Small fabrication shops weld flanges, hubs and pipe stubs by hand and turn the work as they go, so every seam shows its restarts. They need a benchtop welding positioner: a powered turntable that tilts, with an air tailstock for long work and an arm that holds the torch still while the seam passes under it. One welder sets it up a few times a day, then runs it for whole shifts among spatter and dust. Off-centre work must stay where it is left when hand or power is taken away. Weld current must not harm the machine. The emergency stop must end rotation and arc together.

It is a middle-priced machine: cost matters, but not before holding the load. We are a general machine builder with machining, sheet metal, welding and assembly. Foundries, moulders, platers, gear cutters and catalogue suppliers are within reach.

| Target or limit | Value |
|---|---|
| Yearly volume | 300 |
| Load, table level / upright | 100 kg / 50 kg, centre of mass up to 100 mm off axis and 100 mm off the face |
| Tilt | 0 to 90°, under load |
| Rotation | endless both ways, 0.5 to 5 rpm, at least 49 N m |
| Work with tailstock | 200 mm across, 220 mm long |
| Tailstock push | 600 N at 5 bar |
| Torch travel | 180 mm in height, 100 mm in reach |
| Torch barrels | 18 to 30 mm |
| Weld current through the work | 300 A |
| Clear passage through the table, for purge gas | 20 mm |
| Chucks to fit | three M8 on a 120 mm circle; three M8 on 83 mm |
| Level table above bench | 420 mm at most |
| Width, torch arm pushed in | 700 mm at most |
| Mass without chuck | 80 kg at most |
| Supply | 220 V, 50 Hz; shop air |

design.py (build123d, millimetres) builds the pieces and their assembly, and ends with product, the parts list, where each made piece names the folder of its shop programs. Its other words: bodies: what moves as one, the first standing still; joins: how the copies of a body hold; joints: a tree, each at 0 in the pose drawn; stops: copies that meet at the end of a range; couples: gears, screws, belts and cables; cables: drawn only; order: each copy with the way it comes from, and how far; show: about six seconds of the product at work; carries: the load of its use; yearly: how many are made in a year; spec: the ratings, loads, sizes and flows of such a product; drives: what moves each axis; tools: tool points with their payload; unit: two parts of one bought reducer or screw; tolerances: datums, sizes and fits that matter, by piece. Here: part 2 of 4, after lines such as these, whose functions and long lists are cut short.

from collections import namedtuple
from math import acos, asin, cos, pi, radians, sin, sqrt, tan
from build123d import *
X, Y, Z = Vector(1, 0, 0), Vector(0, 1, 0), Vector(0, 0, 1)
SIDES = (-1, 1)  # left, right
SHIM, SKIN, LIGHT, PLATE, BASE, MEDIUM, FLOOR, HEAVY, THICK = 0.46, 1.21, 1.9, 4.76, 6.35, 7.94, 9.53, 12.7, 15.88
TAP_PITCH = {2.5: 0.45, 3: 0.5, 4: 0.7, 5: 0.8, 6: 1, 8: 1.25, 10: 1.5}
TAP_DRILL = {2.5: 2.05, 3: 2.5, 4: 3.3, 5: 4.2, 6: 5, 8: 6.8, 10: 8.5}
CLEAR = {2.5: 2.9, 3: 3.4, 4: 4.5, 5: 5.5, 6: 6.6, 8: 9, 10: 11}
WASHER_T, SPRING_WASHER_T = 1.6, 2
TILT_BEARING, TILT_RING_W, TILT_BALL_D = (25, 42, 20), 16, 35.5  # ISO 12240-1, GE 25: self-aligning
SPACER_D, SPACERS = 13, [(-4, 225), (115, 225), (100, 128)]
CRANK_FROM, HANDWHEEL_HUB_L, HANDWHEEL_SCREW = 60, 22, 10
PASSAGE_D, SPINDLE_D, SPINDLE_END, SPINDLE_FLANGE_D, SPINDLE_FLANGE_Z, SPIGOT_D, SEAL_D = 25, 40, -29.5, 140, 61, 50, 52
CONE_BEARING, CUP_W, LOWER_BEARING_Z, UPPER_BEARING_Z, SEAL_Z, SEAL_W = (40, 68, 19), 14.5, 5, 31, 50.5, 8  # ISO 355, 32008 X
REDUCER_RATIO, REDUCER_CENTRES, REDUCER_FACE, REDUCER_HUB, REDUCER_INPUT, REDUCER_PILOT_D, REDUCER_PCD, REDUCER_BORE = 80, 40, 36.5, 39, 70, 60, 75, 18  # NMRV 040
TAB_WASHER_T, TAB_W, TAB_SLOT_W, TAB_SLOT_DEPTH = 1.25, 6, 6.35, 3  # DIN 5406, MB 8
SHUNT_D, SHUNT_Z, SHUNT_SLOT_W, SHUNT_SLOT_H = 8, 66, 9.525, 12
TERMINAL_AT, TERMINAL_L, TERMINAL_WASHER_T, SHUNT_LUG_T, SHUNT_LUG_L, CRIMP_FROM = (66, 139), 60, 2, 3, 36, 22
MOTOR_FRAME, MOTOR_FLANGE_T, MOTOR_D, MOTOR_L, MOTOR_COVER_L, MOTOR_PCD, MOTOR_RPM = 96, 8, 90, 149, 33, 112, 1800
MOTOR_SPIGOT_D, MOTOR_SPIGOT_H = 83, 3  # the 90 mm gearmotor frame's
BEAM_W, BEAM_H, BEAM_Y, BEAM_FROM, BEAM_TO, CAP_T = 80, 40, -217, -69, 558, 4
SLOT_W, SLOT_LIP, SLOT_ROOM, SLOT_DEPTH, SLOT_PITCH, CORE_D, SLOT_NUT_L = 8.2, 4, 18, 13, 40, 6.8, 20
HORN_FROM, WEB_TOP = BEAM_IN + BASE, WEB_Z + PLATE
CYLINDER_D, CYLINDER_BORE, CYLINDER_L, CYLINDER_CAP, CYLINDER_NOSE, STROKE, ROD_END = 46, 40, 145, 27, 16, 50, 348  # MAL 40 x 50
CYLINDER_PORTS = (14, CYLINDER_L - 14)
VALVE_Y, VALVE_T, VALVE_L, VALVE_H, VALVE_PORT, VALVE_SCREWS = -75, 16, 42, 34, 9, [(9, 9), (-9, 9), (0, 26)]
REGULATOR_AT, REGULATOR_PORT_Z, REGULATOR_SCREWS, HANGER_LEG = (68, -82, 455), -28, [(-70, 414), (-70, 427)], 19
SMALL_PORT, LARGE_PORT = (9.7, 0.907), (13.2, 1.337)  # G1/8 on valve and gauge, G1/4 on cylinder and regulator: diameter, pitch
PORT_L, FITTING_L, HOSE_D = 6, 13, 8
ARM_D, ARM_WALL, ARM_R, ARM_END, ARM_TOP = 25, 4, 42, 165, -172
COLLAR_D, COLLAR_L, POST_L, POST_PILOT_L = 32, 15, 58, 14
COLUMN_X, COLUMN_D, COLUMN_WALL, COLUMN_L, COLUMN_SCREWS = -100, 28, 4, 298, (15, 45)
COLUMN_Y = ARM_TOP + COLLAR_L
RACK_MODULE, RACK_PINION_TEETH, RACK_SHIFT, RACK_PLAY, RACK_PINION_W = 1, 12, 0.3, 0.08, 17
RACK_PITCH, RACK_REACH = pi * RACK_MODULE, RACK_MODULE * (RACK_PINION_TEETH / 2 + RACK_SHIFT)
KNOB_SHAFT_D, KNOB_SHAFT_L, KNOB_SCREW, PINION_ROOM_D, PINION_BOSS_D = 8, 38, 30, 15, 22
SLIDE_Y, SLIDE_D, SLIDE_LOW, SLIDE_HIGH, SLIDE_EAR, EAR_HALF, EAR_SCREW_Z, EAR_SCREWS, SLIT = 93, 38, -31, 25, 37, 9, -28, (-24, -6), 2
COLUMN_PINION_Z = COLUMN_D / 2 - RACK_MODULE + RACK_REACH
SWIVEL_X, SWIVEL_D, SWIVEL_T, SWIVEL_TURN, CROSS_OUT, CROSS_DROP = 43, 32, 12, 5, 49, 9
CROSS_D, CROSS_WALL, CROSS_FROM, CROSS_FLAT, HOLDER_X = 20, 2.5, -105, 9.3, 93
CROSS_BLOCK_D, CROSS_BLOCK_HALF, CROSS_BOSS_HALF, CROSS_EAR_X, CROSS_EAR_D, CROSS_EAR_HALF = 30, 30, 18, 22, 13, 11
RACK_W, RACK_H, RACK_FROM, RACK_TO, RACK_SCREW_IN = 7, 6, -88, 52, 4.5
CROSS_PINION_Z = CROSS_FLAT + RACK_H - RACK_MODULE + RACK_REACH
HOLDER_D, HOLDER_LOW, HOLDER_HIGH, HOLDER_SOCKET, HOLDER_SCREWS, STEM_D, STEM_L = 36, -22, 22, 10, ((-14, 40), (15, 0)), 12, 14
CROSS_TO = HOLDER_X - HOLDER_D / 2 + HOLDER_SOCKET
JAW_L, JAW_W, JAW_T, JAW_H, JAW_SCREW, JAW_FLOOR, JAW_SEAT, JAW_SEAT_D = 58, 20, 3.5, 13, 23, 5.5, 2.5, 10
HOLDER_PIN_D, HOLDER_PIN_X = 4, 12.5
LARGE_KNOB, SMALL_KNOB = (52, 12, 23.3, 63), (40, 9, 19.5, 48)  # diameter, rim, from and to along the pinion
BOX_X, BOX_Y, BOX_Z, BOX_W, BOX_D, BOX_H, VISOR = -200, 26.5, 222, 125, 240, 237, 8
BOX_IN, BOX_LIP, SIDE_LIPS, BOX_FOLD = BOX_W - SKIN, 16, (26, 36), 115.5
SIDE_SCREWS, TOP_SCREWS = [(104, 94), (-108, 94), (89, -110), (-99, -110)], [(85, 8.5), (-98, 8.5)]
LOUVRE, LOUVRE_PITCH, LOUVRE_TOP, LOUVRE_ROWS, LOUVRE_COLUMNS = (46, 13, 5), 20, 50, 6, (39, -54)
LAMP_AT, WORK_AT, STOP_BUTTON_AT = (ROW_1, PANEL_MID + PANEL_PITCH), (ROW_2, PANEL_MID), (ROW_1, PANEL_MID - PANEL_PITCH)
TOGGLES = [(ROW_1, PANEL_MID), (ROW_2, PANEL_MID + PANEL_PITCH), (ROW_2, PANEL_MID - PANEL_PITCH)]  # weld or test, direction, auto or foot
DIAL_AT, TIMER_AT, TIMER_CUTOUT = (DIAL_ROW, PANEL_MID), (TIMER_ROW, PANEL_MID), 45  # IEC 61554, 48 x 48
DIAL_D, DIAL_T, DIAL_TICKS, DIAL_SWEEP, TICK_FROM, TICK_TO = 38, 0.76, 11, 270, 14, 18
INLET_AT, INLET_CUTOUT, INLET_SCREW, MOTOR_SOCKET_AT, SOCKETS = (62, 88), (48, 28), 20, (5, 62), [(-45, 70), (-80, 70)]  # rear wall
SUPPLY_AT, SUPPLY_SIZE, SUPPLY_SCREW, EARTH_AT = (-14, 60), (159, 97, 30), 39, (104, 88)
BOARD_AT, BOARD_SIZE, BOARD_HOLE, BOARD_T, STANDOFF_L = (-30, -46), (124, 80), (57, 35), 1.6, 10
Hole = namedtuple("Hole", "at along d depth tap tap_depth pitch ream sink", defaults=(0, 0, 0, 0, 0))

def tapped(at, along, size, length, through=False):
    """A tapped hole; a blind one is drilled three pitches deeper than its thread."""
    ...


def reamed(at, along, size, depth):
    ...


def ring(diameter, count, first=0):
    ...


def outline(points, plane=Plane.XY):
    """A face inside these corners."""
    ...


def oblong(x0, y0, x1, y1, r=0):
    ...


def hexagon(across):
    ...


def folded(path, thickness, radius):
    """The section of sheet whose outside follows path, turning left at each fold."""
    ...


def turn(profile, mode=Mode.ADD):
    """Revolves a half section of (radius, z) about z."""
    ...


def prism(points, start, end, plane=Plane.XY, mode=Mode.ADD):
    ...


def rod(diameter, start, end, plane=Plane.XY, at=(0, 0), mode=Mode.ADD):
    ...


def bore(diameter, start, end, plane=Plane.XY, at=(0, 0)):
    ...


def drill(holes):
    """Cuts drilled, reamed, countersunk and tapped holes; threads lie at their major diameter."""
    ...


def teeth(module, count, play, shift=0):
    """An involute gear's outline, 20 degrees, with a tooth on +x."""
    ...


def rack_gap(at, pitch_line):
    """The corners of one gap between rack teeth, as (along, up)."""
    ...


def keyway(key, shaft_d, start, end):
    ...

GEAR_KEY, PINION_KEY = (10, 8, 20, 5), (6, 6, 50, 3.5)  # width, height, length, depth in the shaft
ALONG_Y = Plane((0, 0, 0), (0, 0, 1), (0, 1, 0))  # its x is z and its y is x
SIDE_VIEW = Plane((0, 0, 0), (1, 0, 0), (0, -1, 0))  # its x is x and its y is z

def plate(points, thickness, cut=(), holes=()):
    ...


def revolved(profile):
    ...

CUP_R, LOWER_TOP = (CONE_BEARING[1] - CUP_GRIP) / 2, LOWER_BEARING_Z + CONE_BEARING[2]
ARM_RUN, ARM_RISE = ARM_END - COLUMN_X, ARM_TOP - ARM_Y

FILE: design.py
def make_bent_arm():
    with BuildPart() as arm:
        with BuildLine() as path:
            FilletPolyline((ARM_RUN, 0), (0, 0), (0, ARM_RISE), radius=ARM_R)
        with BuildSketch(Plane.YZ.offset(ARM_RUN)):
            Circle(ARM_D / 2)
            Circle(ARM_D / 2 - ARM_WALL, mode=Mode.SUBTRACT)
        sweep(path=path.line)
    return arm.part


POST_R = COLUMN_D / 2 - COLUMN_WALL - 0.1
COLUMN_POST = [(0, -POST_PILOT_L), (ARM_D / 2 - ARM_WALL - 0.15, -POST_PILOT_L, -1), (ARM_D / 2 - ARM_WALL - 0.15, 0), (COLLAR_D / 2, 0, -2.5), (COLLAR_D / 2, COLLAR_L, -1),
               (POST_R, COLLAR_L), (POST_R, COLLAR_L + POST_L, -1), (0, COLLAR_L + POST_L)]


def make_column_post():
    return revolved(COLUMN_POST)


# Racks lie along x with their teeth up; a gap lies under the pinion as drawn.
COLUMN_PITCH_LINE = COLUMN_D / 2 - RACK_MODULE
COLUMN_GAPS = [SLIDE_Y - COLUMN_Y + k * RACK_PITCH for k in range(-78, 11)]  # the uncut top stops the pinion
COLUMN_HOLES = [tapped((x, COLUMN_D / 2, 0), -Y, 5, COLUMN_WALL + 0.5, True) for x in COLUMN_SCREWS]


def cut_rack(gaps, pitch_line, width):
    extrude([outline(rack_gap(x, pitch_line), SIDE_VIEW) for x in gaps], width / 2, both=True, mode=Mode.SUBTRACT)


def make_column():
    with BuildPart() as column:
        rod(COLUMN_D, 0, COLUMN_L, Plane.YZ)
        bore(COLUMN_D - 2 * COLUMN_WALL, 0, COLUMN_L, Plane.YZ)
        cut_rack(COLUMN_GAPS, COLUMN_PITCH_LINE, COLUMN_D)
        drill(COLUMN_HOLES)
    return column.part


RACK_GAPS = [k * RACK_PITCH for k in range(-24, 14)]
RACK_SCREWS, RACK_BORE_D, RACK_BORE_H = (RACK_FROM + RACK_SCREW_IN, RACK_TO - RACK_SCREW_IN), 4.8, 2.7
RACK_HOLES = [Hole((x, 0, RACK_H), -Z, CLEAR[2.5], RACK_H + 1) for x in RACK_SCREWS]
CROSS_END_D, CROSS_END_FROM = 19.8, CROSS_TO - HOLDER_SOCKET - 0.5  # ground for the press fit in the torch holder
CROSS_TUBE_HOLES = [tapped((x, 0, CROSS_FLAT), -Z, 2.5, CROSS_WALL, True) for x in RACK_SCREWS]
CROSS_TUBE_PIN = Hole((HOLDER_X - HOLDER_PIN_X, 0, CROSS_FLAT), -Z, HOLDER_PIN_D, CROSS_D + 1)


def make_cross_rack():
    with BuildPart() as rack:
        prism(oblong(RACK_FROM, -RACK_W / 2, RACK_TO, RACK_W / 2), 0, RACK_H)
        cut_rack(RACK_GAPS, RACK_H - RACK_MODULE, 2 * RACK_W)
        drill(RACK_HOLES)
        for x in RACK_SCREWS:
            bore(RACK_BORE_D, RACK_H - RACK_BORE_H, RACK_H, at=(x, 0))
    return rack.part


def make_cross_tube():
    with BuildPart() as tube:
        rod(CROSS_D, CROSS_FROM, CROSS_END_FROM, Plane.YZ)
        rod(CROSS_END_D, CROSS_END_FROM, CROSS_TO, Plane.YZ)
        bore(CROSS_D - 2 * CROSS_WALL, CROSS_FROM, CROSS_TO, Plane.YZ)
        prism(oblong(CROSS_FROM, -CROSS_D, CROSS_TO, CROSS_D), CROSS_FLAT, CROSS_D, mode=Mode.SUBTRACT)
        drill([*CROSS_TUBE_HOLES, CROSS_TUBE_PIN])
    return tube.part


# Both slide blocks are cast with their parting on z = 0. Their blends all have one radius
DRAFT, CAST_STOCK, CAST_FILLET = tan(radians(1.5)), 2.5, 1.5


def drawn(points, start, end, plane):
    """A cast feature of this section on an upright plane, with draft on both of its ends."""
    reach = 100
    ends = [(start, 0), (start + reach * DRAFT, -reach), (end - reach * DRAFT, -reach), (end, 0), (end - reach * DRAFT, reach), (start + reach * DRAFT, reach)]
    across = Plane((0, 0, 0), plane.z_dir, plane.z_dir.cross(Z))
    add(Solid.extrude(outline(points, plane.offset(start)), plane.z_dir * (end - start)) & Solid.extrude(outline(ends, across.offset(-reach)), across.z_dir * 2 * reach))


def blend(casting):
    """Fillets the inside corners."""
    def hollow(edge):
        a, b = (face.normal_at(edge @ 0.5) for face in casting.faces() if edge in face.edges())
        return a.dot(b) < 0.95 and casting.is_inside(edge @ 0.5 + (a - b).normalized() * 0.15)

    fillet([edge for edge in casting.edges() if sum(edge in face.edges() for face in casting.faces()) == 2 and hollow(edge)], CAST_FILLET)


def disc(diameter, x=0):
    return oblong(x - diameter / 2, -diameter / 2, x + diameter / 2, diameter / 2, diameter / 2)


def arch(half, height, at=0):
    """The section of a round boss whose flanks run down to the parting with draft, as (across, z)."""
    way, top = 1 if height > 0 else -1, abs(height) + half
    foot = half + abs(height) * DRAFT
    return [(at - foot, 0), (at + foot, 0), (at + foot - top * DRAFT, way * top, half - 0.05), (at - foot + top * DRAFT, way * top, half - 0.05)]


def column_slide_casting():
    lug = SWIVEL_D / 2
    with BuildPart() as block:
        drawn(disc(SLIDE_D), -SLIDE_HIGH - CAST_STOCK, CAST_STOCK - SLIDE_LOW, SIDE_VIEW)
        drawn(arch(PINION_BOSS_D / 2, COLUMN_PINION_Z), -SLIDE_D / 2 - CAST_STOCK - 0.4, SLIDE_D / 2 - 0.5, Plane.YZ)
        ears = [(-EAR_HALF - SLIDE_EAR * DRAFT, 0), (EAR_HALF + SLIDE_EAR * DRAFT, 0), (EAR_HALF, -SLIDE_EAR, 3), (-EAR_HALF, -SLIDE_EAR, 3)]
        drawn(ears, -EAR_SCREWS[1] - 9, CAST_STOCK - SLIDE_LOW, SIDE_VIEW)
        drawn([(0, 2 - lug), (SWIVEL_X, 2 - lug), (SWIVEL_X, lug - 2), (0, lug - 2)], -SWIVEL_T - CAST_STOCK, 0, SIDE_VIEW)
        drawn(disc(SWIVEL_D, SWIVEL_X), -SWIVEL_T - CAST_STOCK, 0, SIDE_VIEW)
        blend(block.part)
    return block.part


SWIVEL_RECESS_D, SWIVEL_RECESS_H, SWIVEL_FACE_FROM, GLAND_THREAD = 19.5, 5, 22, (16, 1, 10)
EAR_SPOT_D, EAR_SPOT_X, SLIDE_PLAY, SWIVEL_HOLE_D = 13, 1.5 - EAR_HALF, 0.06, 8.2


def make_column_slide():
    pinion = (0, COLUMN_PINION_Z)
    with BuildPart() as block:
        add(column_slide_casting())
        prism(oblong(-SLIDE_D, SLIDE_LOW, 2 * SWIVEL_X, SLIDE_HIGH), -50, 50, mode=Mode.INTERSECT)
        prism(oblong(SWIVEL_FACE_FROM, SWIVEL_T, 2 * SWIVEL_X, SLIDE_HIGH), -50, 50, mode=Mode.SUBTRACT)
        bore(COLUMN_D + SLIDE_PLAY, SLIDE_LOW, SLIDE_HIGH, ALONG_Y)
        bore(SWIVEL_HOLE_D, 0, SWIVEL_T, ALONG_Y, (0, SWIVEL_X))
        bore(SWIVEL_RECESS_D, -1, SWIVEL_RECESS_H, ALONG_Y, (0, SWIVEL_X))
        prism(oblong(-SLIDE_D, -SLIDE_D, -SLIDE_D / 2, SLIDE_D), -50, 50, mode=Mode.SUBTRACT)
        bore(GLAND_THREAD[0], -SLIDE_D / 2, -SLIDE_D / 2 + GLAND_THREAD[2] + 1, Plane.YZ, pinion)
        bore(PINION_ROOM_D, -SLIDE_D / 2, RACK_PINION_W / 2 + 0.2, Plane.YZ, pinion)
        bore(KNOB_SHAFT_D, 0, SLIDE_D / 2, Plane.YZ, pinion)
        for y in EAR_SCREWS:
            bore(6, 0, SLIDE_D / 2, Plane.YZ, (y, EAR_SCREW_Z))
            bore(CLEAR[6], -SLIDE_D / 2, 0, Plane.YZ, (y, EAR_SCREW_Z))
            bore(EAR_SPOT_D, -SLIDE_D / 2, EAR_SPOT_X, Plane.YZ, (y, EAR_SCREW_Z))
        prism(oblong(-SLIT / 2, SLIDE_LOW, SLIT / 2, SLIDE_HIGH), -SLIDE_EAR, 0, mode=Mode.SUBTRACT)
    return block.part


def cross_slide_casting():
    with BuildPart() as block:
        drawn(disc(CROSS_BLOCK_D), -CROSS_BLOCK_HALF - CAST_STOCK, CROSS_BLOCK_HALF + CAST_STOCK, Plane.YZ)
        drawn(arch(PINION_BOSS_D / 2, CROSS_PINION_Z), -CROSS_BOSS_HALF - 0.5, CROSS_BOSS_HALF + 0.5, SIDE_VIEW)
        for side in SIDES:
            drawn(arch(CROSS_EAR_D / 2, CROSS_PINION_Z, side * CROSS_EAR_X), -CROSS_EAR_HALF - 1.4, CROSS_EAR_HALF + 1.4, SIDE_VIEW)
        drawn(arch(SWIVEL_D / 2, -CROSS_OUT), -CROSS_DROP - SWIVEL_T - 1.5, 3 - CROSS_DROP, SIDE_VIEW)
        blend(block.part)
    return block.part


RACK_WAY_W, NUT_SPOT_D, LUG_FACE_FROM = RACK_W + 0.4, 9.5, -20


def make_cross_slide():
    """The rack's way splits ears and boss, so that the wing nuts draw the whole block shut."""
    with BuildPart() as block:
        add(cross_slide_casting())
        prism(oblong(-CROSS_BLOCK_HALF, -50, CROSS_BLOCK_HALF, 50), -2 * CROSS_OUT, 50, mode=Mode.INTERSECT)
        prism(oblong(-50, 0, 50, CROSS_DROP), -2 * CROSS_OUT, LUG_FACE_FROM, mode=Mode.SUBTRACT)
        bore(CROSS_D + SLIDE_PLAY, -CROSS_BLOCK_HALF, CROSS_BLOCK_HALF, Plane.YZ)
        for side in SIDES:
            bore(CLEAR[4], -20, 20, SIDE_VIEW, (side * CROSS_EAR_X, CROSS_PINION_Z))
            for start in (-CROSS_EAR_HALF - 5, CROSS_EAR_HALF):
                bore(NUT_SPOT_D, start, start + 5, SIDE_VIEW, (side * CROSS_EAR_X, CROSS_PINION_Z))
        bore(PINION_ROOM_D, -CROSS_BOSS_HALF - 1, RACK_PINION_W / 2 + 0.2, SIDE_VIEW, (0, CROSS_PINION_Z))
        bore(KNOB_SHAFT_D, 0, CROSS_BOSS_HALF + 1, SIDE_VIEW, (0, CROSS_PINION_Z))
        bore(8, 0, 2 * SWIVEL_T, ALONG_Y, (-CROSS_OUT, 0))
        prism(oblong(-50, -RACK_WAY_W / 2, 50, RACK_WAY_W / 2), 0, 2 * CROSS_PINION_Z, mode=Mode.SUBTRACT)
    return block.part.fix()


JOURNAL_R, RACK_PINION_R, KNOB_FLAT, KNOB_FLAT_FROM = KNOB_SHAFT_D / 2 - 0.025, RACK_REACH + RACK_MODULE, 3.3, KNOB_SCREW - 4
RACK_PINION = [(0, -17), (JOURNAL_R, -17, -0.5), (JOURNAL_R, -RACK_PINION_W / 2), (RACK_PINION_R, -RACK_PINION_W / 2), (RACK_PINION_R, RACK_PINION_W / 2),
               (JOURNAL_R, RACK_PINION_W / 2), (JOURNAL_R, KNOB_SHAFT_L, -0.5), (0, KNOB_SHAFT_L)]


def make_rack_pinion():
    with BuildPart() as pinion:
        turn(RACK_PINION)
        extrude(outline(oblong(-10, -10, 10, 10)) - teeth(RACK_MODULE, RACK_PINION_TEETH, RACK_PLAY, RACK_SHIFT), RACK_PINION_W / 2, both=True, mode=Mode.SUBTRACT)
        prism(oblong(KNOB_FLAT, -5, 5, 5), KNOB_FLAT_FROM, KNOB_SHAFT_L, mode=Mode.SUBTRACT)
    return pinion.part


GLAND_ACROSS, GLAND_HEAD = 19, 4
PINION_GLAND = [(KNOB_SHAFT_D / 2, -GLAND_THREAD[2], -0.6), (GLAND_THREAD[0] / 2, -GLAND_THREAD[2], -0.8), (GLAND_THREAD[0] / 2, 0), (11, 0), (11, GLAND_HEAD, -1), (KNOB_SHAFT_D / 2, GLAND_HEAD, -0.3)]
GLAND_RELIEF = (14.6, 2)
PINION_BUSH_L = CROSS_BOSS_HALF - RACK_PINION_W / 2 - 0.2
PINION_BUSH = [(KNOB_SHAFT_D / 2, 0, -0.6), (PINION_ROOM_D / 2 + 0.02, 0, -0.5), (PINION_ROOM_D / 2 + 0.02, PINION_BUSH_L, -0.5), (KNOB_SHAFT_D / 2, PINION_BUSH_L, -0.6)]


def make_pinion_gland():
    with BuildPart() as gland:
        turn(PINION_GLAND)
        turn(oblong(GLAND_RELIEF[0] / 2, -GLAND_RELIEF[1], 10, 0), Mode.SUBTRACT)
        prism(hexagon(GLAND_ACROSS), -GLAND_THREAD[2], GLAND_HEAD, mode=Mode.INTERSECT)
    return gland.part


def make_pinion_bush():
    return revolved(PINION_BUSH)


KNOB_HUB_D, KNOB_FLUTES, FLUTE_DEPTH, FLUTE_R = 17, 8, 1.3, 12


def knob_profile(size):
    d, rim, start, end = size
    return [(0, start), (KNOB_HUB_D / 2, start, -0.5), (KNOB_HUB_D / 2, end - rim, 2), (d / 2, end - rim, -0.8), (d / 2, end, -1.2), (0, end)]


def knob_holes(size):
    return reamed((0, 0, size[2]), Z, KNOB_SHAFT_D, KNOB_SHAFT_L - size[2] + 2), Hole((KNOB_HUB_D / 2, 0, KNOB_SCREW), -X, TAP_DRILL[4], 8, 4, 6, TAP_PITCH[4])


def flute_centres(size):
    return ring(size[0] + 2 * (FLUTE_R - FLUTE_DEPTH), KNOB_FLUTES)


def knob(size):
    with BuildPart() as wheel:
        turn(knob_profile(size))
        for spot in flute_centres(size):
            bore(2 * FLUTE_R, size[3] - size[1], size[3], at=spot)
        drill(knob_holes(size))
    return wheel.part


def make_column_knob():
    return knob(LARGE_KNOB)


def make_cross_knob():
    return knob(SMALL_KNOB)


DRUM_R, DRUM_L = HOLDER_D / 2 + 1, 12
TORCH_HOLDER = [(STEM_D / 2, HOLDER_LOW, -0.5), (DRUM_R, HOLDER_LOW, -1.5), (DRUM_R, HOLDER_LOW + DRUM_L, -0.5), (HOLDER_D / 2, HOLDER_LOW + DRUM_L), (HOLDER_D / 2, HOLDER_HIGH, -1), (STEM_D / 2, HOLDER_HIGH, -0.6)]
HOLDER_WAYS = [(z, Y.rotate(Axis.Z, angle)) for z, angle in HOLDER_SCREWS]
TORCH_HOLDER_HOLES = [Hole(out * DRUM_R + Z * z, -out, TAP_DRILL[5], 18, 5, 15.5, TAP_PITCH[5]) for z, out in HOLDER_WAYS]
TORCH_HOLDER_PIN = Hole((-HOLDER_PIN_X, 0, HOLDER_HIGH), -Z, HOLDER_PIN_D, HOLDER_HIGH - HOLDER_LOW + 1)
DRUM_TICK_R, DRUM_TICK_L = 0.7, 4.5
DRUM_TICKS = ring(2 * (DRUM_R + DRUM_TICK_R - 0.25), 36)  # one every 10 degrees
SOCKET_D = CROSS_END_D - 0.04


def make_torch_holder():
    with BuildPart() as holder:
        turn(TORCH_HOLDER)
        bore(SOCKET_D, -HOLDER_D, HOLDER_SOCKET - HOLDER_D / 2, Plane.YZ)
        for spot in DRUM_TICKS:
            bore(2 * DRUM_TICK_R, HOLDER_LOW, HOLDER_LOW + DRUM_TICK_L, at=spot)
        drill([*TORCH_HOLDER_HOLES, TORCH_HOLDER_PIN])
    return holder.part


STEM_PIN_L, CLIP_GROOVE = HOLDER_HIGH - HOLDER_LOW + 4, (9, 1.15)  # DIN 6799, 9
TORCH_STEM = [(0, -STEM_PIN_L), (STEM_D / 2 - 0.03, -STEM_PIN_L, -0.6), (STEM_D / 2 - 0.03, 0), (HOLDER_D / 2, 0, -0.5), (HOLDER_D / 2, 5, -1), (10, 5, 1), (10, STEM_L, -0.5), (0, STEM_L)]
TORCH_STEM_HOLE = tapped((0, 0, STEM_L), -Z, 5, 12)
CLIP_Z = HOLDER_LOW - HOLDER_HIGH - 0.2


def make_torch_stem():
    with BuildPart() as stem:
        turn(TORCH_STEM)
        turn(oblong(CLIP_GROOVE[0] / 2, CLIP_Z - CLIP_GROOVE[1], STEM_D, CLIP_Z), Mode.SUBTRACT)
        drill([TORCH_STEM_HOLE])
    return stem.part


# A pair of vee jaws takes torch barrels of 16 to 35; their section lies in x and y.
JAW_HALF = [(7, 0, 3), (7 + JAW_H - JAW_T, JAW_H - JAW_T, 3.5), (JAW_L / 2, JAW_H - JAW_T, 1), (JAW_L / 2, JAW_H, 1), (15, JAW_H, 3), (2, JAW_FLOOR, 3.5)]
TORCH_JAW = JAW_HALF + [(-x, y, r) for x, y, r in JAW_HALF[::-1]]
TORCH_JAW_HOLES = [Hole((0, 0, 0), Y, CLEAR[5], JAW_SEAT + 1), *(Hole((s * JAW_SCREW, JAW_H, 0), -Y, CLEAR[5], JAW_T + 1) for s in SIDES)]


def make_torch_jaw():
    with BuildPart() as jaw:
        prism(TORCH_JAW, -JAW_W / 2, JAW_W / 2)
        bore(JAW_SEAT_D, JAW_SEAT, JAW_H, ALONG_Y)
        drill(TORCH_JAW_HOLES)
    return jaw.part


# Control box

PILOT_D, BOX_TOP, BOX_FRONT = 2.8, BOX_H / 2, BOX_D / 2
FOLD_HALF, WALL_FROM = BOX_TOP - 2 * SKIN - 1, 2 * SKIN + 1  # the corners are relieved
BOARD_POSTS = [(BOARD_AT[0] + sx * BOARD_HOLE[0], BOARD_AT[1] + sy * BOARD_HOLE[1]) for sx in SIDES for sy in SIDES]
SUPPLY_SCREWS = [(SUPPLY_AT[0] + s * SUPPLY_SCREW, SUPPLY_AT[1]) for s in SIDES]
INLET_SCREWS = [(INLET_AT[0], INLET_AT[1] + s * INLET_SCREW) for s in SIDES]
WALL_CUT = [*((BOX_Y - y, z - BOX_Z, CLEAR[6]) for y, z in SPACERS), *((*p, 4.2) for p in BOARD_POSTS), *((*p, CLEAR[3]) for p in SUPPLY_SCREWS)]
PANEL_CUT = [*((*p, 12.2) for p in (LAMP_AT, WORK_AT, *TOGGLES)), (*STOP_BUTTON_AT, 16.2), (*DIAL_AT, 9.2)]
REAR_CUT = [(*MOTOR_SOCKET_AT, 20.2), *((*p, 16.2) for p in SOCKETS), *((*p, CLEAR[3]) for p in INLET_SCREWS), (*EARTH_AT, CLEAR[4])]
PANEL_WINDOW = oblong(TIMER_AT[0] - TIMER_CUTOUT / 2, TIMER_AT[1] - TIMER_CUTOUT / 2, TIMER_AT[0] + TIMER_CUTOUT / 2, TIMER_AT[1] + TIMER_CUTOUT / 2, 0.5)
REAR_WINDOW = oblong(INLET_AT[0] - INLET_CUTOUT[0] / 2, INLET_AT[1] - INLET_CUTOUT[1] / 2, INLET_AT[0] + INLET_CUTOUT[0] / 2, INLET_AT[1] + INLET_CUTOUT[1] / 2, 1)


def make_box_chassis():
    """The right wall, with the panel, the rear wall, the bottom and the lips for the cover folded from it."""
    section = [(SIDE_LIPS[0] - BOX_FRONT, BOX_IN), (-BOX_FRONT, BOX_IN), (-BOX_FRONT, 0), (BOX_FRONT, 0), (BOX_FRONT, BOX_IN), (BOX_FRONT - SIDE_LIPS[1], BOX_IN)]
    with BuildPart() as box:
        prism(folded(section, SKIN, SKIN), -BOX_TOP, BOX_TOP, SIDE_VIEW)
        for side in SIDES:
            for start, end in ((0, WALL_FROM), (BOX_IN - WALL_FROM, BOX_W)):
                prism(oblong(-BOX_D, side * FOLD_HALF, BOX_D, side * BOX_H), start, end, mode=Mode.SUBTRACT)
        prism(folded([(-BOX_TOP, BOX_IN), (-BOX_TOP, 0), (BOX_TOP, 0), (BOX_TOP, BOX_LIP)], SKIN, SKIN), -BOX_FOLD, BOX_FOLD, Plane.YZ)
        for x, y, d in WALL_CUT:
            bore(d, 0, SKIN, at=(x, y))
        for start, cut, window in ((BOX_FRONT - SKIN, PANEL_CUT, PANEL_WINDOW), (-BOX_FRONT, REAR_CUT, REAR_WINDOW)):
            prism(window, start, start + SKIN, Plane.YZ, Mode.SUBTRACT)
            for y, z, d in cut:
                bore(d, start, start + SKIN, Plane.YZ, (y, z))
        for spot in SIDE_SCREWS:
            bore(PILOT_D, BOX_IN - SKIN, BOX_IN, at=spot)
        for spot in TOP_SCREWS:
            bore(PILOT_D, -BOX_TOP, SKIN - BOX_TOP, SIDE_VIEW, spot)
    return box.part


LOUVRES = [(x, LOUVRE_TOP - k * LOUVRE_PITCH) for x in LOUVRE_COLUMNS for k in range(LOUVRE_ROWS)]
COVER_SIDE = [(-BOX_FRONT, -BOX_TOP), (BOX_FRONT, -BOX_TOP), (BOX_FRONT + VISOR, BOX_TOP - SKIN), (-BOX_FRONT, BOX_TOP - SKIN)]
COVER_HOLE_D = 4


def hood(z):
    """A louvre's wedge on the plane z, open toward -y."""
    length, width, height = LOUVRE
    base = [(x, y, z) for x, y, _ in oblong(-length / 2, -width / 2, length / 2, width / 2)]
    left, right = (height - length / 2, -width / 2, z + height), (length / 2 - height, -width / 2, z + height)
    faces = (base, [base[0], base[1], right, left], [base[1], base[2], right], [base[2], base[3], left, right], [base[3], base[0], left])
    return Solid(Shell([Face(Wire.make_polygon(face)) for face in faces])).fix()


def make_box_cover():
    with BuildPart() as cover:
        prism(COVER_SIDE, 0, SKIN)
        prism(folded([(BOX_TOP + SKIN, -BOX_IN), (BOX_TOP + SKIN, SKIN), (BOX_TOP - SKIN, SKIN)], SKIN, SKIN), -BOX_FRONT, BOX_FRONT + VISOR, Plane.YZ)
        with Locations(*LOUVRES):
            add(hood(SKIN))
            add(hood(0), mode=Mode.SUBTRACT)
        for spot in SIDE_SCREWS:
            bore(COVER_HOLE_D, 0, SKIN, at=spot)
        for x, z in TOP_SCREWS:
            bore(COVER_HOLE_D, -BOX_TOP - SKIN, -BOX_TOP, SIDE_VIEW, (x, z - BOX_IN))
    return cover.part


TICK_ANGLES = [90 + DIAL_SWEEP * (0.5 - k / (DIAL_TICKS - 1)) for k in range(DIAL_TICKS)]
DIAL_BORE_D = 9.2


def make_speed_dial():
    with BuildPart() as dial:
        rod(DIAL_D, 0, DIAL_T)
        bore(DIAL_BORE_D, 0, DIAL_T)
        for angle in TICK_ANGLES:
            prism(oblong(TICK_FROM, -0.1, TICK_TO, 0.1), DIAL_T - 0.3, DIAL_T, Plane.XY.rotated((0, 0, angle)), Mode.SUBTRACT)
    return dial.part


BOARD = oblong(-BOARD_SIZE[0] / 2, -BOARD_SIZE[1] / 2, BOARD_SIZE[0] / 2, BOARD_SIZE[1] / 2)
BOARD_CUT = [(sx * BOARD_HOLE[0], sy * BOARD_HOLE[1], 3.2) for sx in SIDES for sy in SIDES]


def make_drive_board():
    """Pulse-width drive, run relay and weld relay"""
    return plate(BOARD, BOARD_T, BOARD_CUT)


# Standard parts

CAP_HEAD = {2.5: (4.5, 2), 3: (5.5, 2.5), 4: (7, 3), 5: (8.5, 4), 6: (10, 5), 8: (13, 6)}  # head, key
PAN_HEAD = {3: (5.6, 2.4), 3.5: (6.6, 2.9), 4: (8, 3.1), 5: (9.5, 3.7), 6: (12, 4.6)}
STUD_FLANGE = 0.8
NUT = {3: (5.5, 2.4), 4: (7, 3.2), 5: (8, 4.7), 8: (13, 6.8), 10: (16, 8.4)}


def shank(size, length):
    turn([(0, -length), (size / 2, -length, -min(0.12 * size, 0.6)), (size / 2, 0), (0, 0)])


def hex_body(across, start, end):
    edge = across * 0.075
    add(Solid.extrude(outline(hexagon(across), Plane.XY.offset(start)), Z * (end - start))
        & Solid.revolve(outline([(0, start), (across / 2 + 1.1 * edge, start, -edge), (across / 2 + 1.1 * edge, end, -edge), (0, end)], Plane.XZ), 360, Axis.Z))


def cap_screw(size, length):
    head, key = CAP_HEAD[size]
    with BuildPart() as screw:
        shank(size, length)
        turn([(0, 0), (head / 2, 0), (head / 2, size, -size / 10), (0, size)])
        prism(hexagon(key), 0.45 * size, size, mode=Mode.SUBTRACT)
    return screw.part


def hex_bolt(size, length):
    with BuildPart() as bolt:
        shank(size, length)
        hex_body(NUT[size][0], 0, 0.66 * size)
    return bolt.part


def pan_screw(size, length):
    head, high = PAN_HEAD[size]
    with BuildPart() as screw:
        shank(size, length)
        turn([(0, 0), (head / 2, 0), (head / 2, high, 0.55 * high), (0, high)])
        for long, wide in ((0.28, 0.06), (0.06, 0.28)):
            prism(oblong(-long * head, -wide * head, long * head, wide * head), 0.4 * high, high, mode=Mode.SUBTRACT)
    return screw.part


def button_screw(size, length):
    with BuildPart() as screw:
        shank(size, length)
        turn([(0, 0), (0.95 * size, 0), (0.95 * size, 0.55 * size, 0.45 * size), (0, 0.55 * size)])
        prism(hexagon(0.6 * size), 0.15 * size, size, mode=Mode.SUBTRACT)
    return screw.part


def weld_stud(size, length):
    with BuildPart() as stud:
        shank(size, length)
        rod(size + 1.5, -STUD_FLANGE, 0)
    return stud.part


def set_screw(size, length):
    with BuildPart() as screw:
        shank(size, length)
        prism(hexagon(size / 2), -0.39 * min(length, 1.5 * size), 0, mode=Mode.SUBTRACT)
    return screw.part


def nut(size, across=0, high=0):
    with BuildPart() as piece:
        hex_body(across or NUT[size][0], 0, high or NUT[size][1])
        bore(size, 0, 20)
    return piece.part


def lock_nut(size, across, high):
    with BuildPart() as piece:
        add(nut(size, across, high))
        turn([(size / 2, high), (0.47 * across, high), (0.4 * across, high + 0.3 * size), (size / 2, high + 0.3 * size)])
    return piece.part


def annulus(inside, outside, high):
    return revolved(oblong(inside / 2, 0, outside / 2, high))


def wings(size):
    turn([(0, 0), (size, 0), (0.8 * size, 1.3 * size), (0, 1.3 * size)])
    wing = [(0.5 * size, 0.45 * size), (0.9 * size, 0.45 * size), (2.65 * size, 2 * size, 0.5 * size), (2 * size, 2.75 * size, 0.4 * size), (0.5 * size, 1.3 * size)]
    for side in SIDES:
        prism([(side * p[0], *p[1:]) for p in wing], -size / 5, size / 5, SIDE_VIEW)


def wing_nut(size):
    with BuildPart() as piece:
        wings(size)
        bore(size, 0, 3 * size)
    return piece.part


def wing_screw(size, length):
    with BuildPart() as screw:
        wings(size)
        shank(size, length)
    return screw.part


def dowel(size, length):
    return revolved([(0, 0), (size / 2, 0, -size / 10), (size / 2, length, -size / 10), (0, length)])


def spring_pin(size, length):
    return revolved([(0.3 * size, 0), (size / 2, 0, -size / 10), (size / 2, length, -size / 10), (0.3 * size, length)])


def parallel_key(key, shaft_d):
    """As it lies in +x of its shaft."""
    width, high, length, depth = key
    with BuildPart() as piece:
        prism(oblong(-width / 2, -length / 2, width / 2, length / 2, width / 2), shaft_d / 2 - depth, shaft_d / 2 - depth + high, Plane.YZ)
    return piece.part


def ball_bearing(size):
    inside, outside, wide = size[0] / 2, size[1] / 2, size[2]
    race = inside + 0.32 * (outside - inside)
    return revolved([(inside, 0, -0.5), (race, 0), (race, wide), (inside, wide, -0.5)]), revolved([(race, 0), (outside, 0, -0.5), (outside, wide, -0.5), (race, wide)])


def spherical_bearing():
    """The ball and its outer ring, about their middle."""
    with BuildPart() as ball:
        Sphere(TILT_BALL_D / 2)
        turn(oblong(TILT_BEARING[0] / 2, -TILT_BEARING[2] / 2, TILT_BALL_D, TILT_BEARING[2] / 2, -0.6), Mode.INTERSECT)
    with BuildPart() as outer:
        turn([(0, -TILT_RING_W / 2), (TILT_BEARING[1] / 2, -TILT_RING_W / 2, -0.6), (TILT_BEARING[1] / 2, TILT_RING_W / 2, -0.6), (0, TILT_RING_W / 2)])
        Sphere(TILT_BALL_D / 2 + 0.02, mode=Mode.SUBTRACT)
    return ball.part, outer.part


def taper_bearing():
    """The cone with its rollers, and the cup; the cup's back lies on z = 0."""
    inside, outside, wide = CONE_BEARING[0] / 2, CONE_BEARING[1] / 2, CONE_BEARING[2]
    cone = [(inside, 0.1, -0.5), (27.6, 0.1), (31.5, CUP_W), (30.5, wide - 2), (26, wide - 2), (26, wide), (inside, wide, -1)]
    return revolved(cone), revolved([(27.6, 0), (outside, 0, -1), (outside, CUP_W, -0.3), (31.5, CUP_W), (27.6, 0.1)])


def make_lip_seal():
    return revolved([(SEAL_D / 2, 1), (SEAL_D / 2 + 2, 1), (SEAL_D / 2 + 2, SEAL_W - 2), (CUP_R - 2, SEAL_W - 2), (CUP_R - 2, 0), (CUP_R, 0, -0.5), (CUP_R, SEAL_W), (SEAL_D / 2, SEAL_W)])


def make_spindle_nut():
    with BuildPart() as piece:
        turn([(SPINDLE_D / 2, 0), (29, 0, -0.5), (29, 9, -3), (SPINDLE_D / 2, 9)])
        for angle in range(0, 360, 90):
            prism(oblong(26.5, -3, 30, 3), 0, 9, Plane.XY.rotated((0, 0, angle)), Mode.SUBTRACT)
    return piece.part


def make_tab_washer():
    """One tab lies in the spindle's slot, and one is bent down into the nut's."""
    with BuildPart() as washer:
        add(annulus(SPINDLE_D + 0.1, 50, TAB_WASHER_T))
        prism(oblong(17.5, -TAB_W / 2, 22, TAB_W / 2), 0, TAB_WASHER_T)
        for k in range(1, 13):
            prism(oblong(24, -2.75, 31, 2.75), 0, TAB_WASHER_T, Plane.XY.rotated((0, 0, 360 * k / 13)))
        prism(folded([(28, -5), (28, TAB_WASHER_T), (24, TAB_WASHER_T)], TAB_WASHER_T, 0.5), -2.75, 2.75, SIDE_VIEW)
    return washer.part


def make_spring_washer():
    with BuildPart() as washer:
        add(annulus(8.1, 14.8, SPRING_WASHER_T))
        prism(oblong(0, -0.4, 8, 0.4), 0, SPRING_WASHER_T, mode=Mode.SUBTRACT)
    return washer.part


def make_shunt_lug():
    """Its palm lies on z = 0, and its barrel points to -x."""
    with BuildPart() as lug:
        prism([(-20, -5.5), (-12, -9.5), (11, -9.5, 8), (11, 9.5, 8), (-12, 9.5), (-20, 5.5)], 0, SHUNT_LUG_T)
        rod(SHUNT_D + 4, -SHUNT_LUG_L, -17, Plane.YZ, (0, SHUNT_LUG_T / 2))
        bore(SHUNT_D + 0.2, -SHUNT_LUG_L, -CRIMP_FROM, Plane.YZ, (0, SHUNT_LUG_T / 2))
        bore(10.5, 0, SHUNT_LUG_T)
    return lug.part


def make_slot_nut():
    """The beam's face lies on z = 0; the slot runs along y."""
    half = [(SLOT_W / 2 - 0.1, -1), (SLOT_W / 2 - 0.1, -SLOT_LIP, 0), (8, -SLOT_LIP), (8, -6.6), (5, -10.5)]
    with BuildPart() as piece:
        prism(half + [(-p[0], p[1]) for p in half[::-1]], -SLOT_NUT_L / 2, SLOT_NUT_L / 2, SIDE_VIEW)
        prism(oblong(-5, -4.5, 5, 4.5), -SLOT_LIP, 0, mode=Mode.SUBTRACT)
        bore(8, -SLOT_DEPTH, 0)
    return piece.part


def make_beam_cap():
    with BuildPart() as cap:
        prism(oblong(-BEAM_W / 2, -BEAM_H / 2, BEAM_W / 2, BEAM_H / 2, 3), 0, CAP_T)
        fillet(cap.edges().group_by(Axis.Z)[-1], 1.5)
        for side in SIDES:
            rod(CORE_D + 0.04, -10, 0, at=(side * SLOT_PITCH / 2, 0))
        for side in SIDES:
            prism(oblong(SLOT_PITCH / 2 + side * 1.2, -5, SLOT_PITCH / 2 + side * 5, 5), -10, 0, mode=Mode.SUBTRACT)
    return cap.part


def make_stem_clip():
    with BuildPart() as clip:
        add(annulus(CLIP_GROOVE[0], 18.5, 1.1))
        prism([(0, -3.8), (10, -3.8), (10, 3.8), (0, 3.8)], 0, 1.1, mode=Mode.SUBTRACT)
    return clip.part


def make_handwheel():
    """Dished, so that its rim clears the upright's flange."""
    with BuildPart() as wheel:
        turn([(0, 0), (16, 0, -1), (16, 18), (64, 34), (64, 30), (80, 30, 7), (80, 48, 7), (64, 48), (64, 40), (16, 24), (16, HANDWHEEL_HUB_L), (0, HANDWHEEL_HUB_L)])
        for spot in ring(82, 3):
            bore(40, 18, 48, at=spot)
        add(Pos(-70, 0, 48) * Solid.revolve(outline([(0, 0), (6, 0), (6, 10, 20), (11, 45, 30), (8, 64, 5), (0, 64)], Plane.XZ), 360, Axis.Z))
        keyed_shaft(0.3, 0, HANDWHEEL_HUB_L, Mode.SUBTRACT)
        bore(5, INPUT_KEY_R, 16, Plane.YZ, (0, HANDWHEEL_SCREW))
    return wheel.part

# Worm reducers and motor

WORM_AXIS, REDUCER_TAP_L = (0, -REDUCER_CENTRES), 13
MOTOR_SCREWS, INPUT_D, INPUT_L, INPUT_KEY_R = ring(MOTOR_PCD, 4, 45), 11, 23, 7
MOTOR_FLANGE = oblong(-MOTOR_FRAME / 2, -MOTOR_FRAME / 2, MOTOR_FRAME / 2, MOTOR_FRAME / 2, 7)
OUTLET_AT, COVER_HALF, COVER_R = (0, 68, 40), 46, 50.5


def reducer_case(reach):
    """The output runs along z; the worm lies along y, and its barrel reaches so far."""
    with BuildPart() as case:
        prism(oblong(-71.5, -50, 50, 50, 4), -30, 30)
        for side in SIDES:
            for x in (-62, 40):
                bore(6.6, -30, 30, at=(x, side * 41))
            for z in (-30, 24):
                prism(oblong(-55, side * 30, -24, side * 46, 3), z, z + 6, mode=Mode.SUBTRACT)
                prism(oblong(-67, side * 2, -46, side * 26, 3), z, z + 2, mode=Mode.SUBTRACT)
        for z in (-22, -6, 10):
            prism(oblong(44, -32, 51, 32), z, z + 12, mode=Mode.SUBTRACT)
        rod(87, -REDUCER_FACE, REDUCER_FACE)
        rod(REDUCER_PILOT_D, -REDUCER_HUB, REDUCER_HUB)
        rod(54, -52, reach, ALONG_Y, WORM_AXIS)
        bore(68, -13, 13)
        bore(30.1, -REDUCER_HUB, REDUCER_HUB)
        bore(20.1, -44, reach, ALONG_Y, WORM_AXIS)
        bore(26, -24, 24, ALONG_Y, WORM_AXIS)
        for side in SIDES:
            turn(oblong(17, side * (REDUCER_HUB - 1), 20, side * REDUCER_HUB), Mode.SUBTRACT)  # the face of the output's seal
            for spot in ring(REDUCER_PCD, 4, 45):
                bore(6, 0, REDUCER_TAP_L, Plane((*spot, side * REDUCER_FACE), z_dir=Z * -side))
    return case.part


def make_reducer_case():
    """With a flange whose register centres the motor."""
    with BuildPart() as case:
        add(reducer_case(REDUCER_INPUT))
        prism([(z, x - REDUCER_CENTRES, r) for z, x, r in MOTOR_FLANGE], REDUCER_INPUT - MOTOR_FLANGE_T, REDUCER_INPUT, ALONG_Y)
        bore(20.1, 0, REDUCER_INPUT, ALONG_Y, WORM_AXIS)
        bore(MOTOR_SPIGOT_D, REDUCER_INPUT - MOTOR_SPIGOT_H - 0.5, REDUCER_INPUT, ALONG_Y, WORM_AXIS)
        for z, x in MOTOR_SCREWS:
            bore(CLEAR[6], REDUCER_INPUT - MOTOR_FLANGE_T, REDUCER_INPUT, ALONG_Y, (z, x - REDUCER_CENTRES))
    return case.part


def make_reducer_wheel():
    with BuildPart() as wheel:
        rod(30, -REDUCER_HUB, REDUCER_HUB)
        rod(2 * REDUCER_CENTRES - 19, -12.9, 12.9)
        bore(REDUCER_BORE, -REDUCER_HUB, REDUCER_HUB)
        keyway(PINION_KEY, REDUCER_BORE, -REDUCER_HUB, REDUCER_HUB)
    return wheel.part


def keyed_shaft(grow, start, end, mode=Mode.ADD):
    """A reducer's input: round, with its key."""
    rod(INPUT_D, start, end, mode=mode)
    prism(oblong(0, -2, INPUT_KEY_R + grow, 2), start, end, mode=mode)


def worm_blank(reach, end):
    """Its middle lies at z = -reach, between two thrust collars."""
    half = [(9, 20), (12.5, 20), (12.5, 23.95), (10, 23.95)]
    turn([(0, -reach - 43.9), (10, -reach - 43.9), *((r, -reach - z) for r, z in half[::-1]), *((r, z - reach) for r, z in half), (10, end), (0, end)])


def make_reducer_worm():
    with BuildPart() as worm:
        worm_blank(REDUCER_INPUT, -MOTOR_SPIGOT_H - 1)
        keyed_shaft(0.3, -INPUT_L - 2, 0, Mode.SUBTRACT)
    return worm.part


def make_tilt_reducer_worm():
    with BuildPart() as worm:
        worm_blank(CRANK_FROM, 1)
        keyed_shaft(0, 1, INPUT_L)
    return worm.part


def make_motor_flange():
    with BuildPart() as shield:
        prism(MOTOR_FLANGE, 0, MOTOR_FLANGE_T)
        turn([(0, -MOTOR_SPIGOT_H), (MOTOR_SPIGOT_D / 2 - 0.015, -MOTOR_SPIGOT_H, -0.5), (MOTOR_SPIGOT_D / 2 - 0.015, 0), (0, 0)])
        bore(15.1, -MOTOR_SPIGOT_H, MOTOR_FLANGE_T)
        for spot in MOTOR_SCREWS:
            bore(CLEAR[6], 0, MOTOR_FLANGE_T, at=spot)
    return shield.part


def make_motor_stator():
    """Yoke with its magnets, terminal box with its lid, and end cover with its open skirt."""
    cover, half, screw, lid = MOTOR_L - MOTOR_COVER_L, COVER_HALF, pan_screw(4, 2), OUTLET_AT[1] - 5
    with BuildSketch(Plane.XY.offset(cover)) as skirt:
        Circle(COVER_R - 1)
        Rectangle(2 * half - 3, 2 * half - 3, mode=Mode.INTERSECT)
    with BuildPart() as stator:
        turn([(0, cover), (COVER_R, cover), (COVER_R, MOTOR_L, 2.5), (0, MOTOR_L)])
        prism(oblong(-half, -half, half, half), cover, MOTOR_L, mode=Mode.INTERSECT)
        extrude(skirt.sketch, 12, dir=Z, mode=Mode.SUBTRACT)
        rod(MOTOR_D, MOTOR_FLANGE_T, cover + 12)
        for grow, start, end in ((0, 30, lid - 0.6), (-0.6, lid - 0.6, lid), (0, lid, OUTLET_AT[1])):
            prism(oblong(16 - grow, -32 - grow, 64 + grow, 32 + grow, 3), start, end, ALONG_Y)
        bore(57, MOTOR_FLANGE_T, MOTOR_L - 14)
        bore(12.1, MOTOR_L - 14, MOTOR_L - 5)
        bore(12, OUTLET_AT[1] - 10, OUTLET_AT[1], ALONG_Y, (OUTLET_AT[2], OUTLET_AT[0]))
        for x, y in ring(2 * half, 4):
            add(Location(Plane((x, y, cover + 8), z_dir=(x, y, 0))) * screw)
        for side in SIDES:
            add(Location(Plane((side * 25, *OUTLET_AT[1:]), z_dir=Y)) * screw)
    return stator.part


def make_motor_armature():
    with BuildPart() as armature:
        turn([(0, 0), (7.5, 0), (7.5, 10), (22, 12), (22, 24), (28, 24), (28, 94), (22, 94), (22, 106), (14, 108), (14, 126), (6, 126), (6, MOTOR_L - 5.1), (0, MOTOR_L - 5.1)])
        keyed_shaft(0, -INPUT_L, 0)
    return armature.part


# Air parts

PORT_FACE, NOSE_D, ROD_D, ROD_THREAD_L, ROD_TIP = CYLINDER_D / 2 - 1, 30, 16, 22, ROD_END - WEB_TOP
REAR_CAP_Z = CYLINDER_L - CYLINDER_CAP
CAP_LIPS = [oblong(CYLINDER_BORE / 2 + 0.05, z, CYLINDER_BORE / 2 + 1.5, z + 5) for z in (CYLINDER_CAP, REAR_CAP_Z - 5)]  # head and cap reach into the barrel


def air_port(z, toward):
    """A G1/4 port on -y of a cylinder's cap, and its drilling into the bore."""
    bore(15, PORT_FACE, CYLINDER_D, SIDE_VIEW, (0, z))
    bore(LARGE_PORT[0], PORT_FACE - PORT_L - 1, PORT_FACE, SIDE_VIEW, (0, z))
    bore(4, 11, PORT_FACE, SIDE_VIEW, (0, z))
    bore(4, min(z, toward), max(z, toward), at=(0, -12))


def make_cylinder_head():
    with BuildPart() as head:
        turn([(ROD_D / 2 + 0.05, -CYLINDER_NOSE), (NOSE_D / 2, -CYLINDER_NOSE, -1), (NOSE_D / 2, 0), (CYLINDER_D / 2, 0, -1), (CYLINDER_D / 2, CYLINDER_CAP), (ROD_D / 2 + 0.05, CYLINDER_CAP)])
        turn(CAP_LIPS[0])
        air_port(CYLINDER_PORTS[0], CYLINDER_CAP)
    return head.part


def make_cylinder_barrel():
    with BuildPart() as barrel:
        turn(oblong(CYLINDER_BORE / 2 + 0.05, CYLINDER_CAP, CYLINDER_D / 2 - 0.3, REAR_CAP_Z))
        for lip in CAP_LIPS:
            turn(lip, Mode.SUBTRACT)
    return barrel.part


def make_cylinder_cap():
    tang = CYLINDER_L + 27
    with BuildPart() as cap:
        turn([(0, REAR_CAP_Z), (CYLINDER_D / 2, REAR_CAP_Z), (CYLINDER_D / 2, CYLINDER_L, -1), (NOSE_D / 2, CYLINDER_L), (NOSE_D / 2, tang, -1.5), (0, tang)])
        for z in range(CYLINDER_L + 3, CYLINDER_L + 23, 2):
            turn([(NOSE_D / 2, z - 0.7), (NOSE_D / 2, z + 0.7), (NOSE_D / 2 - 1.1, z)], Mode.SUBTRACT)
        for side in SIDES:
            prism(oblong(side * 10, -20, side * 20, 20), CYLINDER_L + 1, tang, mode=Mode.SUBTRACT)
        bore(12, -20, 20, Plane.YZ, (0, CYLINDER_L + 15))
        turn(CAP_LIPS[1])
        air_port(CYLINDER_PORTS[1], REAR_CAP_Z)
    return cap.part


def make_piston_rod():
    piston, shoulder = CYLINDER_CAP + STROKE, ROD_TIP + ROD_THREAD_L
    with BuildPart() as piece:
        turn([(0, ROD_TIP), (6, ROD_TIP, -0.8), (6, shoulder), (ROD_D / 2, shoulder), (ROD_D / 2, piston), (CYLINDER_BORE / 2, piston), (CYLINDER_BORE / 2, REAR_CAP_Z), (0, REAR_CAP_Z)])
        for side in SIDES:
            prism(oblong(side * 7, -9, side * 9, 9), shoulder, shoulder + 8, mode=Mode.SUBTRACT)
    return piece.part


def make_hose_fitting(port):
    with BuildPart() as fitting:
        rod(port[0], -PORT_L, 0)
        hex_body(14, 0, FITTING_L)
        bore(5, -PORT_L, 0)
        bore(HOSE_D + 0.2, 0, FITTING_L)
    return fitting.part


def make_hose_collar():
    return revolved([(HOSE_D / 2 + 0.1, 0), (5.5, 0), (5.5, 2), (7, 2), (7, 4.5, 1), (HOSE_D / 2 + 0.1, 4.5)])


ELBOW_Z, ELBOW_OUT = 9, 20


def make_hose_elbow(port):
    with BuildPart() as elbow:
        turn([(0, -PORT_L), (port[0] / 2, -PORT_L), (port[0] / 2, 0), (7.2, 0), (7.2, 17, 1), (0, 17)])
        rod(14, 0, ELBOW_OUT, Plane.YZ, (0, ELBOW_Z))
        bore(5, -PORT_L, ELBOW_Z)
        bore(5, 0, ELBOW_OUT, Plane.YZ, (0, ELBOW_Z))
        bore(HOSE_D + 0.2, 8, ELBOW_OUT, Plane.YZ, (0, ELBOW_Z))
    return elbow.part


def make_throttle_needle():
    with BuildPart() as needle:
        hex_body(11, 0, 6)
        turn([(0, 6), (4.5, 6), (4.5, 8), (2, 8), (2, 12), (4.5, 12), (4.5, 17, -0.8), (0, 17)])
    return needle.part


def make_air_valve():
    """Its back lies on x = 0; the outlets are on top, the inlet below, the toggle at +y."""
    middle = (VALVE_H / 2, -VALVE_T / 2)
    with BuildPart() as valve:
        prism(oblong(-VALVE_T, -VALVE_L / 2, 0, VALVE_L / 2, 0.8), 0, VALVE_H)
        rod(14, VALVE_L / 2, VALVE_L / 2 + 3, ALONG_Y, middle)
        rod(11, VALVE_L / 2, VALVE_L / 2 + 9, ALONG_Y, middle)
        add(Plane((middle[1], VALVE_L / 2 + 8, middle[0]), z_dir=(0, 3, 1)) * Solid.revolve(outline([(0, 0), (1.6, 0), (2.6, 15, 1.8), (0, 15)], Plane.XZ), 360, Axis.Z))
        bore(12, -VALVE_L / 2, 0.8 - VALVE_L / 2, ALONG_Y, middle)
        for y, z in VALVE_SCREWS:
            bore(CLEAR[3], -VALVE_T, 0, Plane.YZ, (y, z))
        for y, z in ((-VALVE_PORT, VALVE_H - PORT_L - 1), (VALVE_PORT, VALVE_H - PORT_L - 1), (0, 0)):
            bore(SMALL_PORT[0], z, z + PORT_L + 1, at=(middle[1], y))
    return valve.part


REGULATOR_HALF, BOWL_Z, BOWL_D, BOWL_THREAD_L = 21, -55, 35, 5


def make_regulator_body():
    with BuildPart() as body:
        turn([(0, BOWL_Z), (19, BOWL_Z, -1), (19, -LIGHT, -1), (NOSE_D / 2, -LIGHT), (NOSE_D / 2, 8), (13, 8), (13, 11), (14.8, 11), (14, 34, 2), (0, 34)])
        bore(BOWL_D, BOWL_Z, BOWL_Z + BOWL_THREAD_L)
        for spot in ring(30.4, 16):
            bore(3, 17, 34, at=spot)
        prism(oblong(-11, -REGULATOR_HALF, 11, REGULATOR_HALF, 1.5), REGULATOR_PORT_Z - 11, REGULATOR_PORT_Z + 11)
        rod(17, -REGULATOR_HALF, REGULATOR_HALF, Plane.YZ, (0, REGULATOR_PORT_Z))
        bore(6, -REGULATOR_HALF, 3 - REGULATOR_HALF, Plane.YZ, (0, REGULATOR_PORT_Z))
        bore(SMALL_PORT[0], REGULATOR_HALF - PORT_L - 1, REGULATOR_HALF, Plane.YZ, (0, REGULATOR_PORT_Z))
        bore(3, 0, REGULATOR_HALF, Plane.YZ, (0, REGULATOR_PORT_Z))
        bore(5, -REGULATOR_HALF, REGULATOR_HALF, SIDE_VIEW, (0, REGULATOR_PORT_Z))
        for start in (-REGULATOR_HALF, REGULATOR_HALF - PORT_L - 1):
            bore(LARGE_PORT[0], start, start + PORT_L + 1, SIDE_VIEW, (0, REGULATOR_PORT_Z))
    return body.part


def make_regulator_bowl():
    return revolved([(0, -42), (15, -42, 6), (15, BOWL_THREAD_L), (BOWL_D / 2, BOWL_THREAD_L), (BOWL_D / 2, -45, 8), (4, -45), (4, -56), (0, -56)])


def make_regulator_nut():
    with BuildPart() as piece:
        turn([(NOSE_D / 2, 0), (19.5, 0), (19.5, 6, -0.8), (NOSE_D / 2, 6)])
        for spot in ring(44, 6):
            bore(7, 2, 6, at=spot)
    return piece.part


def make_pressure_gauge():
    with BuildPart() as gauge:
        rod(SMALL_PORT[0], -PORT_L, 0)
        prism(oblong(-5.5, -5.5, 5.5, 5.5, 1), 0, 9)
        turn([(0, 9), (20, 9, 1.5), (20, 23), (0, 23)])
    return gauge.part


def make_gauge_bezel():
    return revolved([(0, 0), (20, 0), (20, -2), (20.8, -2), (20.8, 9, 2), (18, 9), (18, 7.5), (0, 7.5)])


# Electric parts: the panel's face lies on z = 0, and each ends in its terminals.

TOGGLE_BACK, LAMP_BACK, STOP_BACK, POT_BACK, TIMER_BACK, INLET_BACK, SOCKET_BACK, LUG_L, CAP_SEAT = -20, -22, -32, -16, -82, -28, -12, 6, 3
TOGGLE_LUGS = [(x, y) for x in (-4.5, 4.5) for y in (-9, 0, 9)]
PAIR, TRIO, TIMER_LUGS, INLET_LUGS = [(-3, 0), (3, 0)], [(-6, 0), (0, 0), (6, 0)], [(-12, 14), (-4, 14), (4, 14), (12, 14)], [(-7, -12), (7, -12), (0, 12)]
STOP_MAINS, STOP_RUN = ([(s * 4.5, -3), (s * 4.5, 3)] for s in SIDES)  # the stop button's two contacts
SUPPLY_LUGS = [38, 28.5, 19, -19, -28.5]  # live, neutral, earth, minus, plus


def lugs(spots, back):
    for x, y in spots:
        prism(oblong(x - 0.5, y - 1.8, x + 0.5, y + 1.8), back - LUG_L, back)


def make_toggle():
    with BuildPart() as switch:
        prism(oblong(-9, -14, 9, 14, 1), TOGGLE_BACK, -SKIN)
        turn([(0, -SKIN), (6, -SKIN), (6, 8, -0.6), (3.5, 8), (3.5, 6), (0, 6)])
        add(Plane((0, 0, 4), z_dir=(0, -0.3, 1)) * Solid.revolve(outline([(0, 0), (2, 0), (3, 21, 2.4), (0, 21)], Plane.XZ), 360, Axis.Z))
        lugs(TOGGLE_LUGS, TOGGLE_BACK)
    return switch.part


def panel_body(size, back, bezel, high, spots=PAIR):
    with BuildPart() as body:
        turn([(0, back), (size / 2, back), (size / 2, 0), (bezel / 2, 0), (bezel / 2, high, -0.6), (0, high)])
        lugs(spots, back)
    return body.part


def capped_body(size, back, bezel, high, cap, spots=PAIR):
    with BuildPart() as body:
        add(panel_body(size, back, bezel, high, spots))
        bore(cap, high - CAP_SEAT, high)
    return body.part


def button(diameter, high):
    return revolved([(0, 0), (diameter / 2, 0), (diameter / 2, high, 1.2), (0, high)])


def make_stop_mushroom():
    return revolved([(0, -CAP_SEAT), (7, -CAP_SEAT), (7, 2), (12.3, 2, 0.8), (12.3, 10, 2), (9, 10), (9, 9.5), (7, 9.5), (7, 10.4), (0, 10.4)])


def make_speed_potentiometer():
    with BuildPart() as pot:
        turn([(0, POT_BACK), (12, POT_BACK, 1), (12, -SKIN), (4.5, -SKIN), (4.5, 6), (3, 6), (3, 15), (0, 15)])
        prism(oblong(-4, -4, 4, -1.5), 7, 15, mode=Mode.SUBTRACT)
        lugs(TRIO, POT_BACK)
    return pot.part


KNOB_SEAT, KNOB_TOP = DIAL_T + 0.6, 18


def make_speed_knob():
    with BuildPart() as piece:
        turn([(3, 7), (8, 7), (8, KNOB_SEAT), (13.5, KNOB_SEAT), (13.5, 4), (12.3, 6), (11.5, KNOB_TOP, 1), (0, KNOB_TOP), (0, 15), (3, 15)])
        prism(oblong(-4, -4, 4, -1.5), 7, 15)
        for spot in ring(33, 7):
            bore(12, 6, KNOB_TOP, at=spot)
    return piece.part


TIMER_DISPLAY = oblong(-15, 5, 15, 18, 1)


def make_timer_case():
    half = TIMER_CUTOUT / 2 - 0.1
    with BuildPart() as timer:
        prism(oblong(-half, -half, half, half, 1), TIMER_BACK, 0)
        prism(oblong(-24, -24, 24, 24, 1.5), 0, 7)
        prism(TIMER_DISPLAY, 6.2, 7, mode=Mode.SUBTRACT)
        lugs(TIMER_LUGS, TIMER_BACK)
    return timer.part


def make_timer_thumbwheels():
    with BuildPart() as wheels:
        prism(oblong(-17.5, -16, 17.5, 1), 7, 10)
        for x in (-11.2, -5.6, 0, 5.6, 11.2):
            prism(oblong(x - 1.6, -9.6, x + 1.6, -5.4), 9, 10, mode=Mode.SUBTRACT)
            for y in (-13, -2):
                prism(oblong(x - 1.6, y - 0.8, x + 1.6, y + 0.8), 10, 11.5)
    return wheels.part


def make_timer_window():
    with BuildPart() as window:
        prism(oblong(-25.3, -25.3, 25.3, 25.3, 2.5), 0.5, 14)
        prism(oblong(-24, -24, 24, 24, 1.5), 0, 12.7, mode=Mode.SUBTRACT)
    return window.part


def make_timer_clip():
    half = TIMER_CUTOUT / 2 - 0.1
    with BuildPart() as clip:
        prism(oblong(-24.5, -27, 24.5, 27, 2), -12, 0)
        prism(oblong(-half, -half, half, half, 1), -12, 0, mode=Mode.SUBTRACT)
    return clip.part
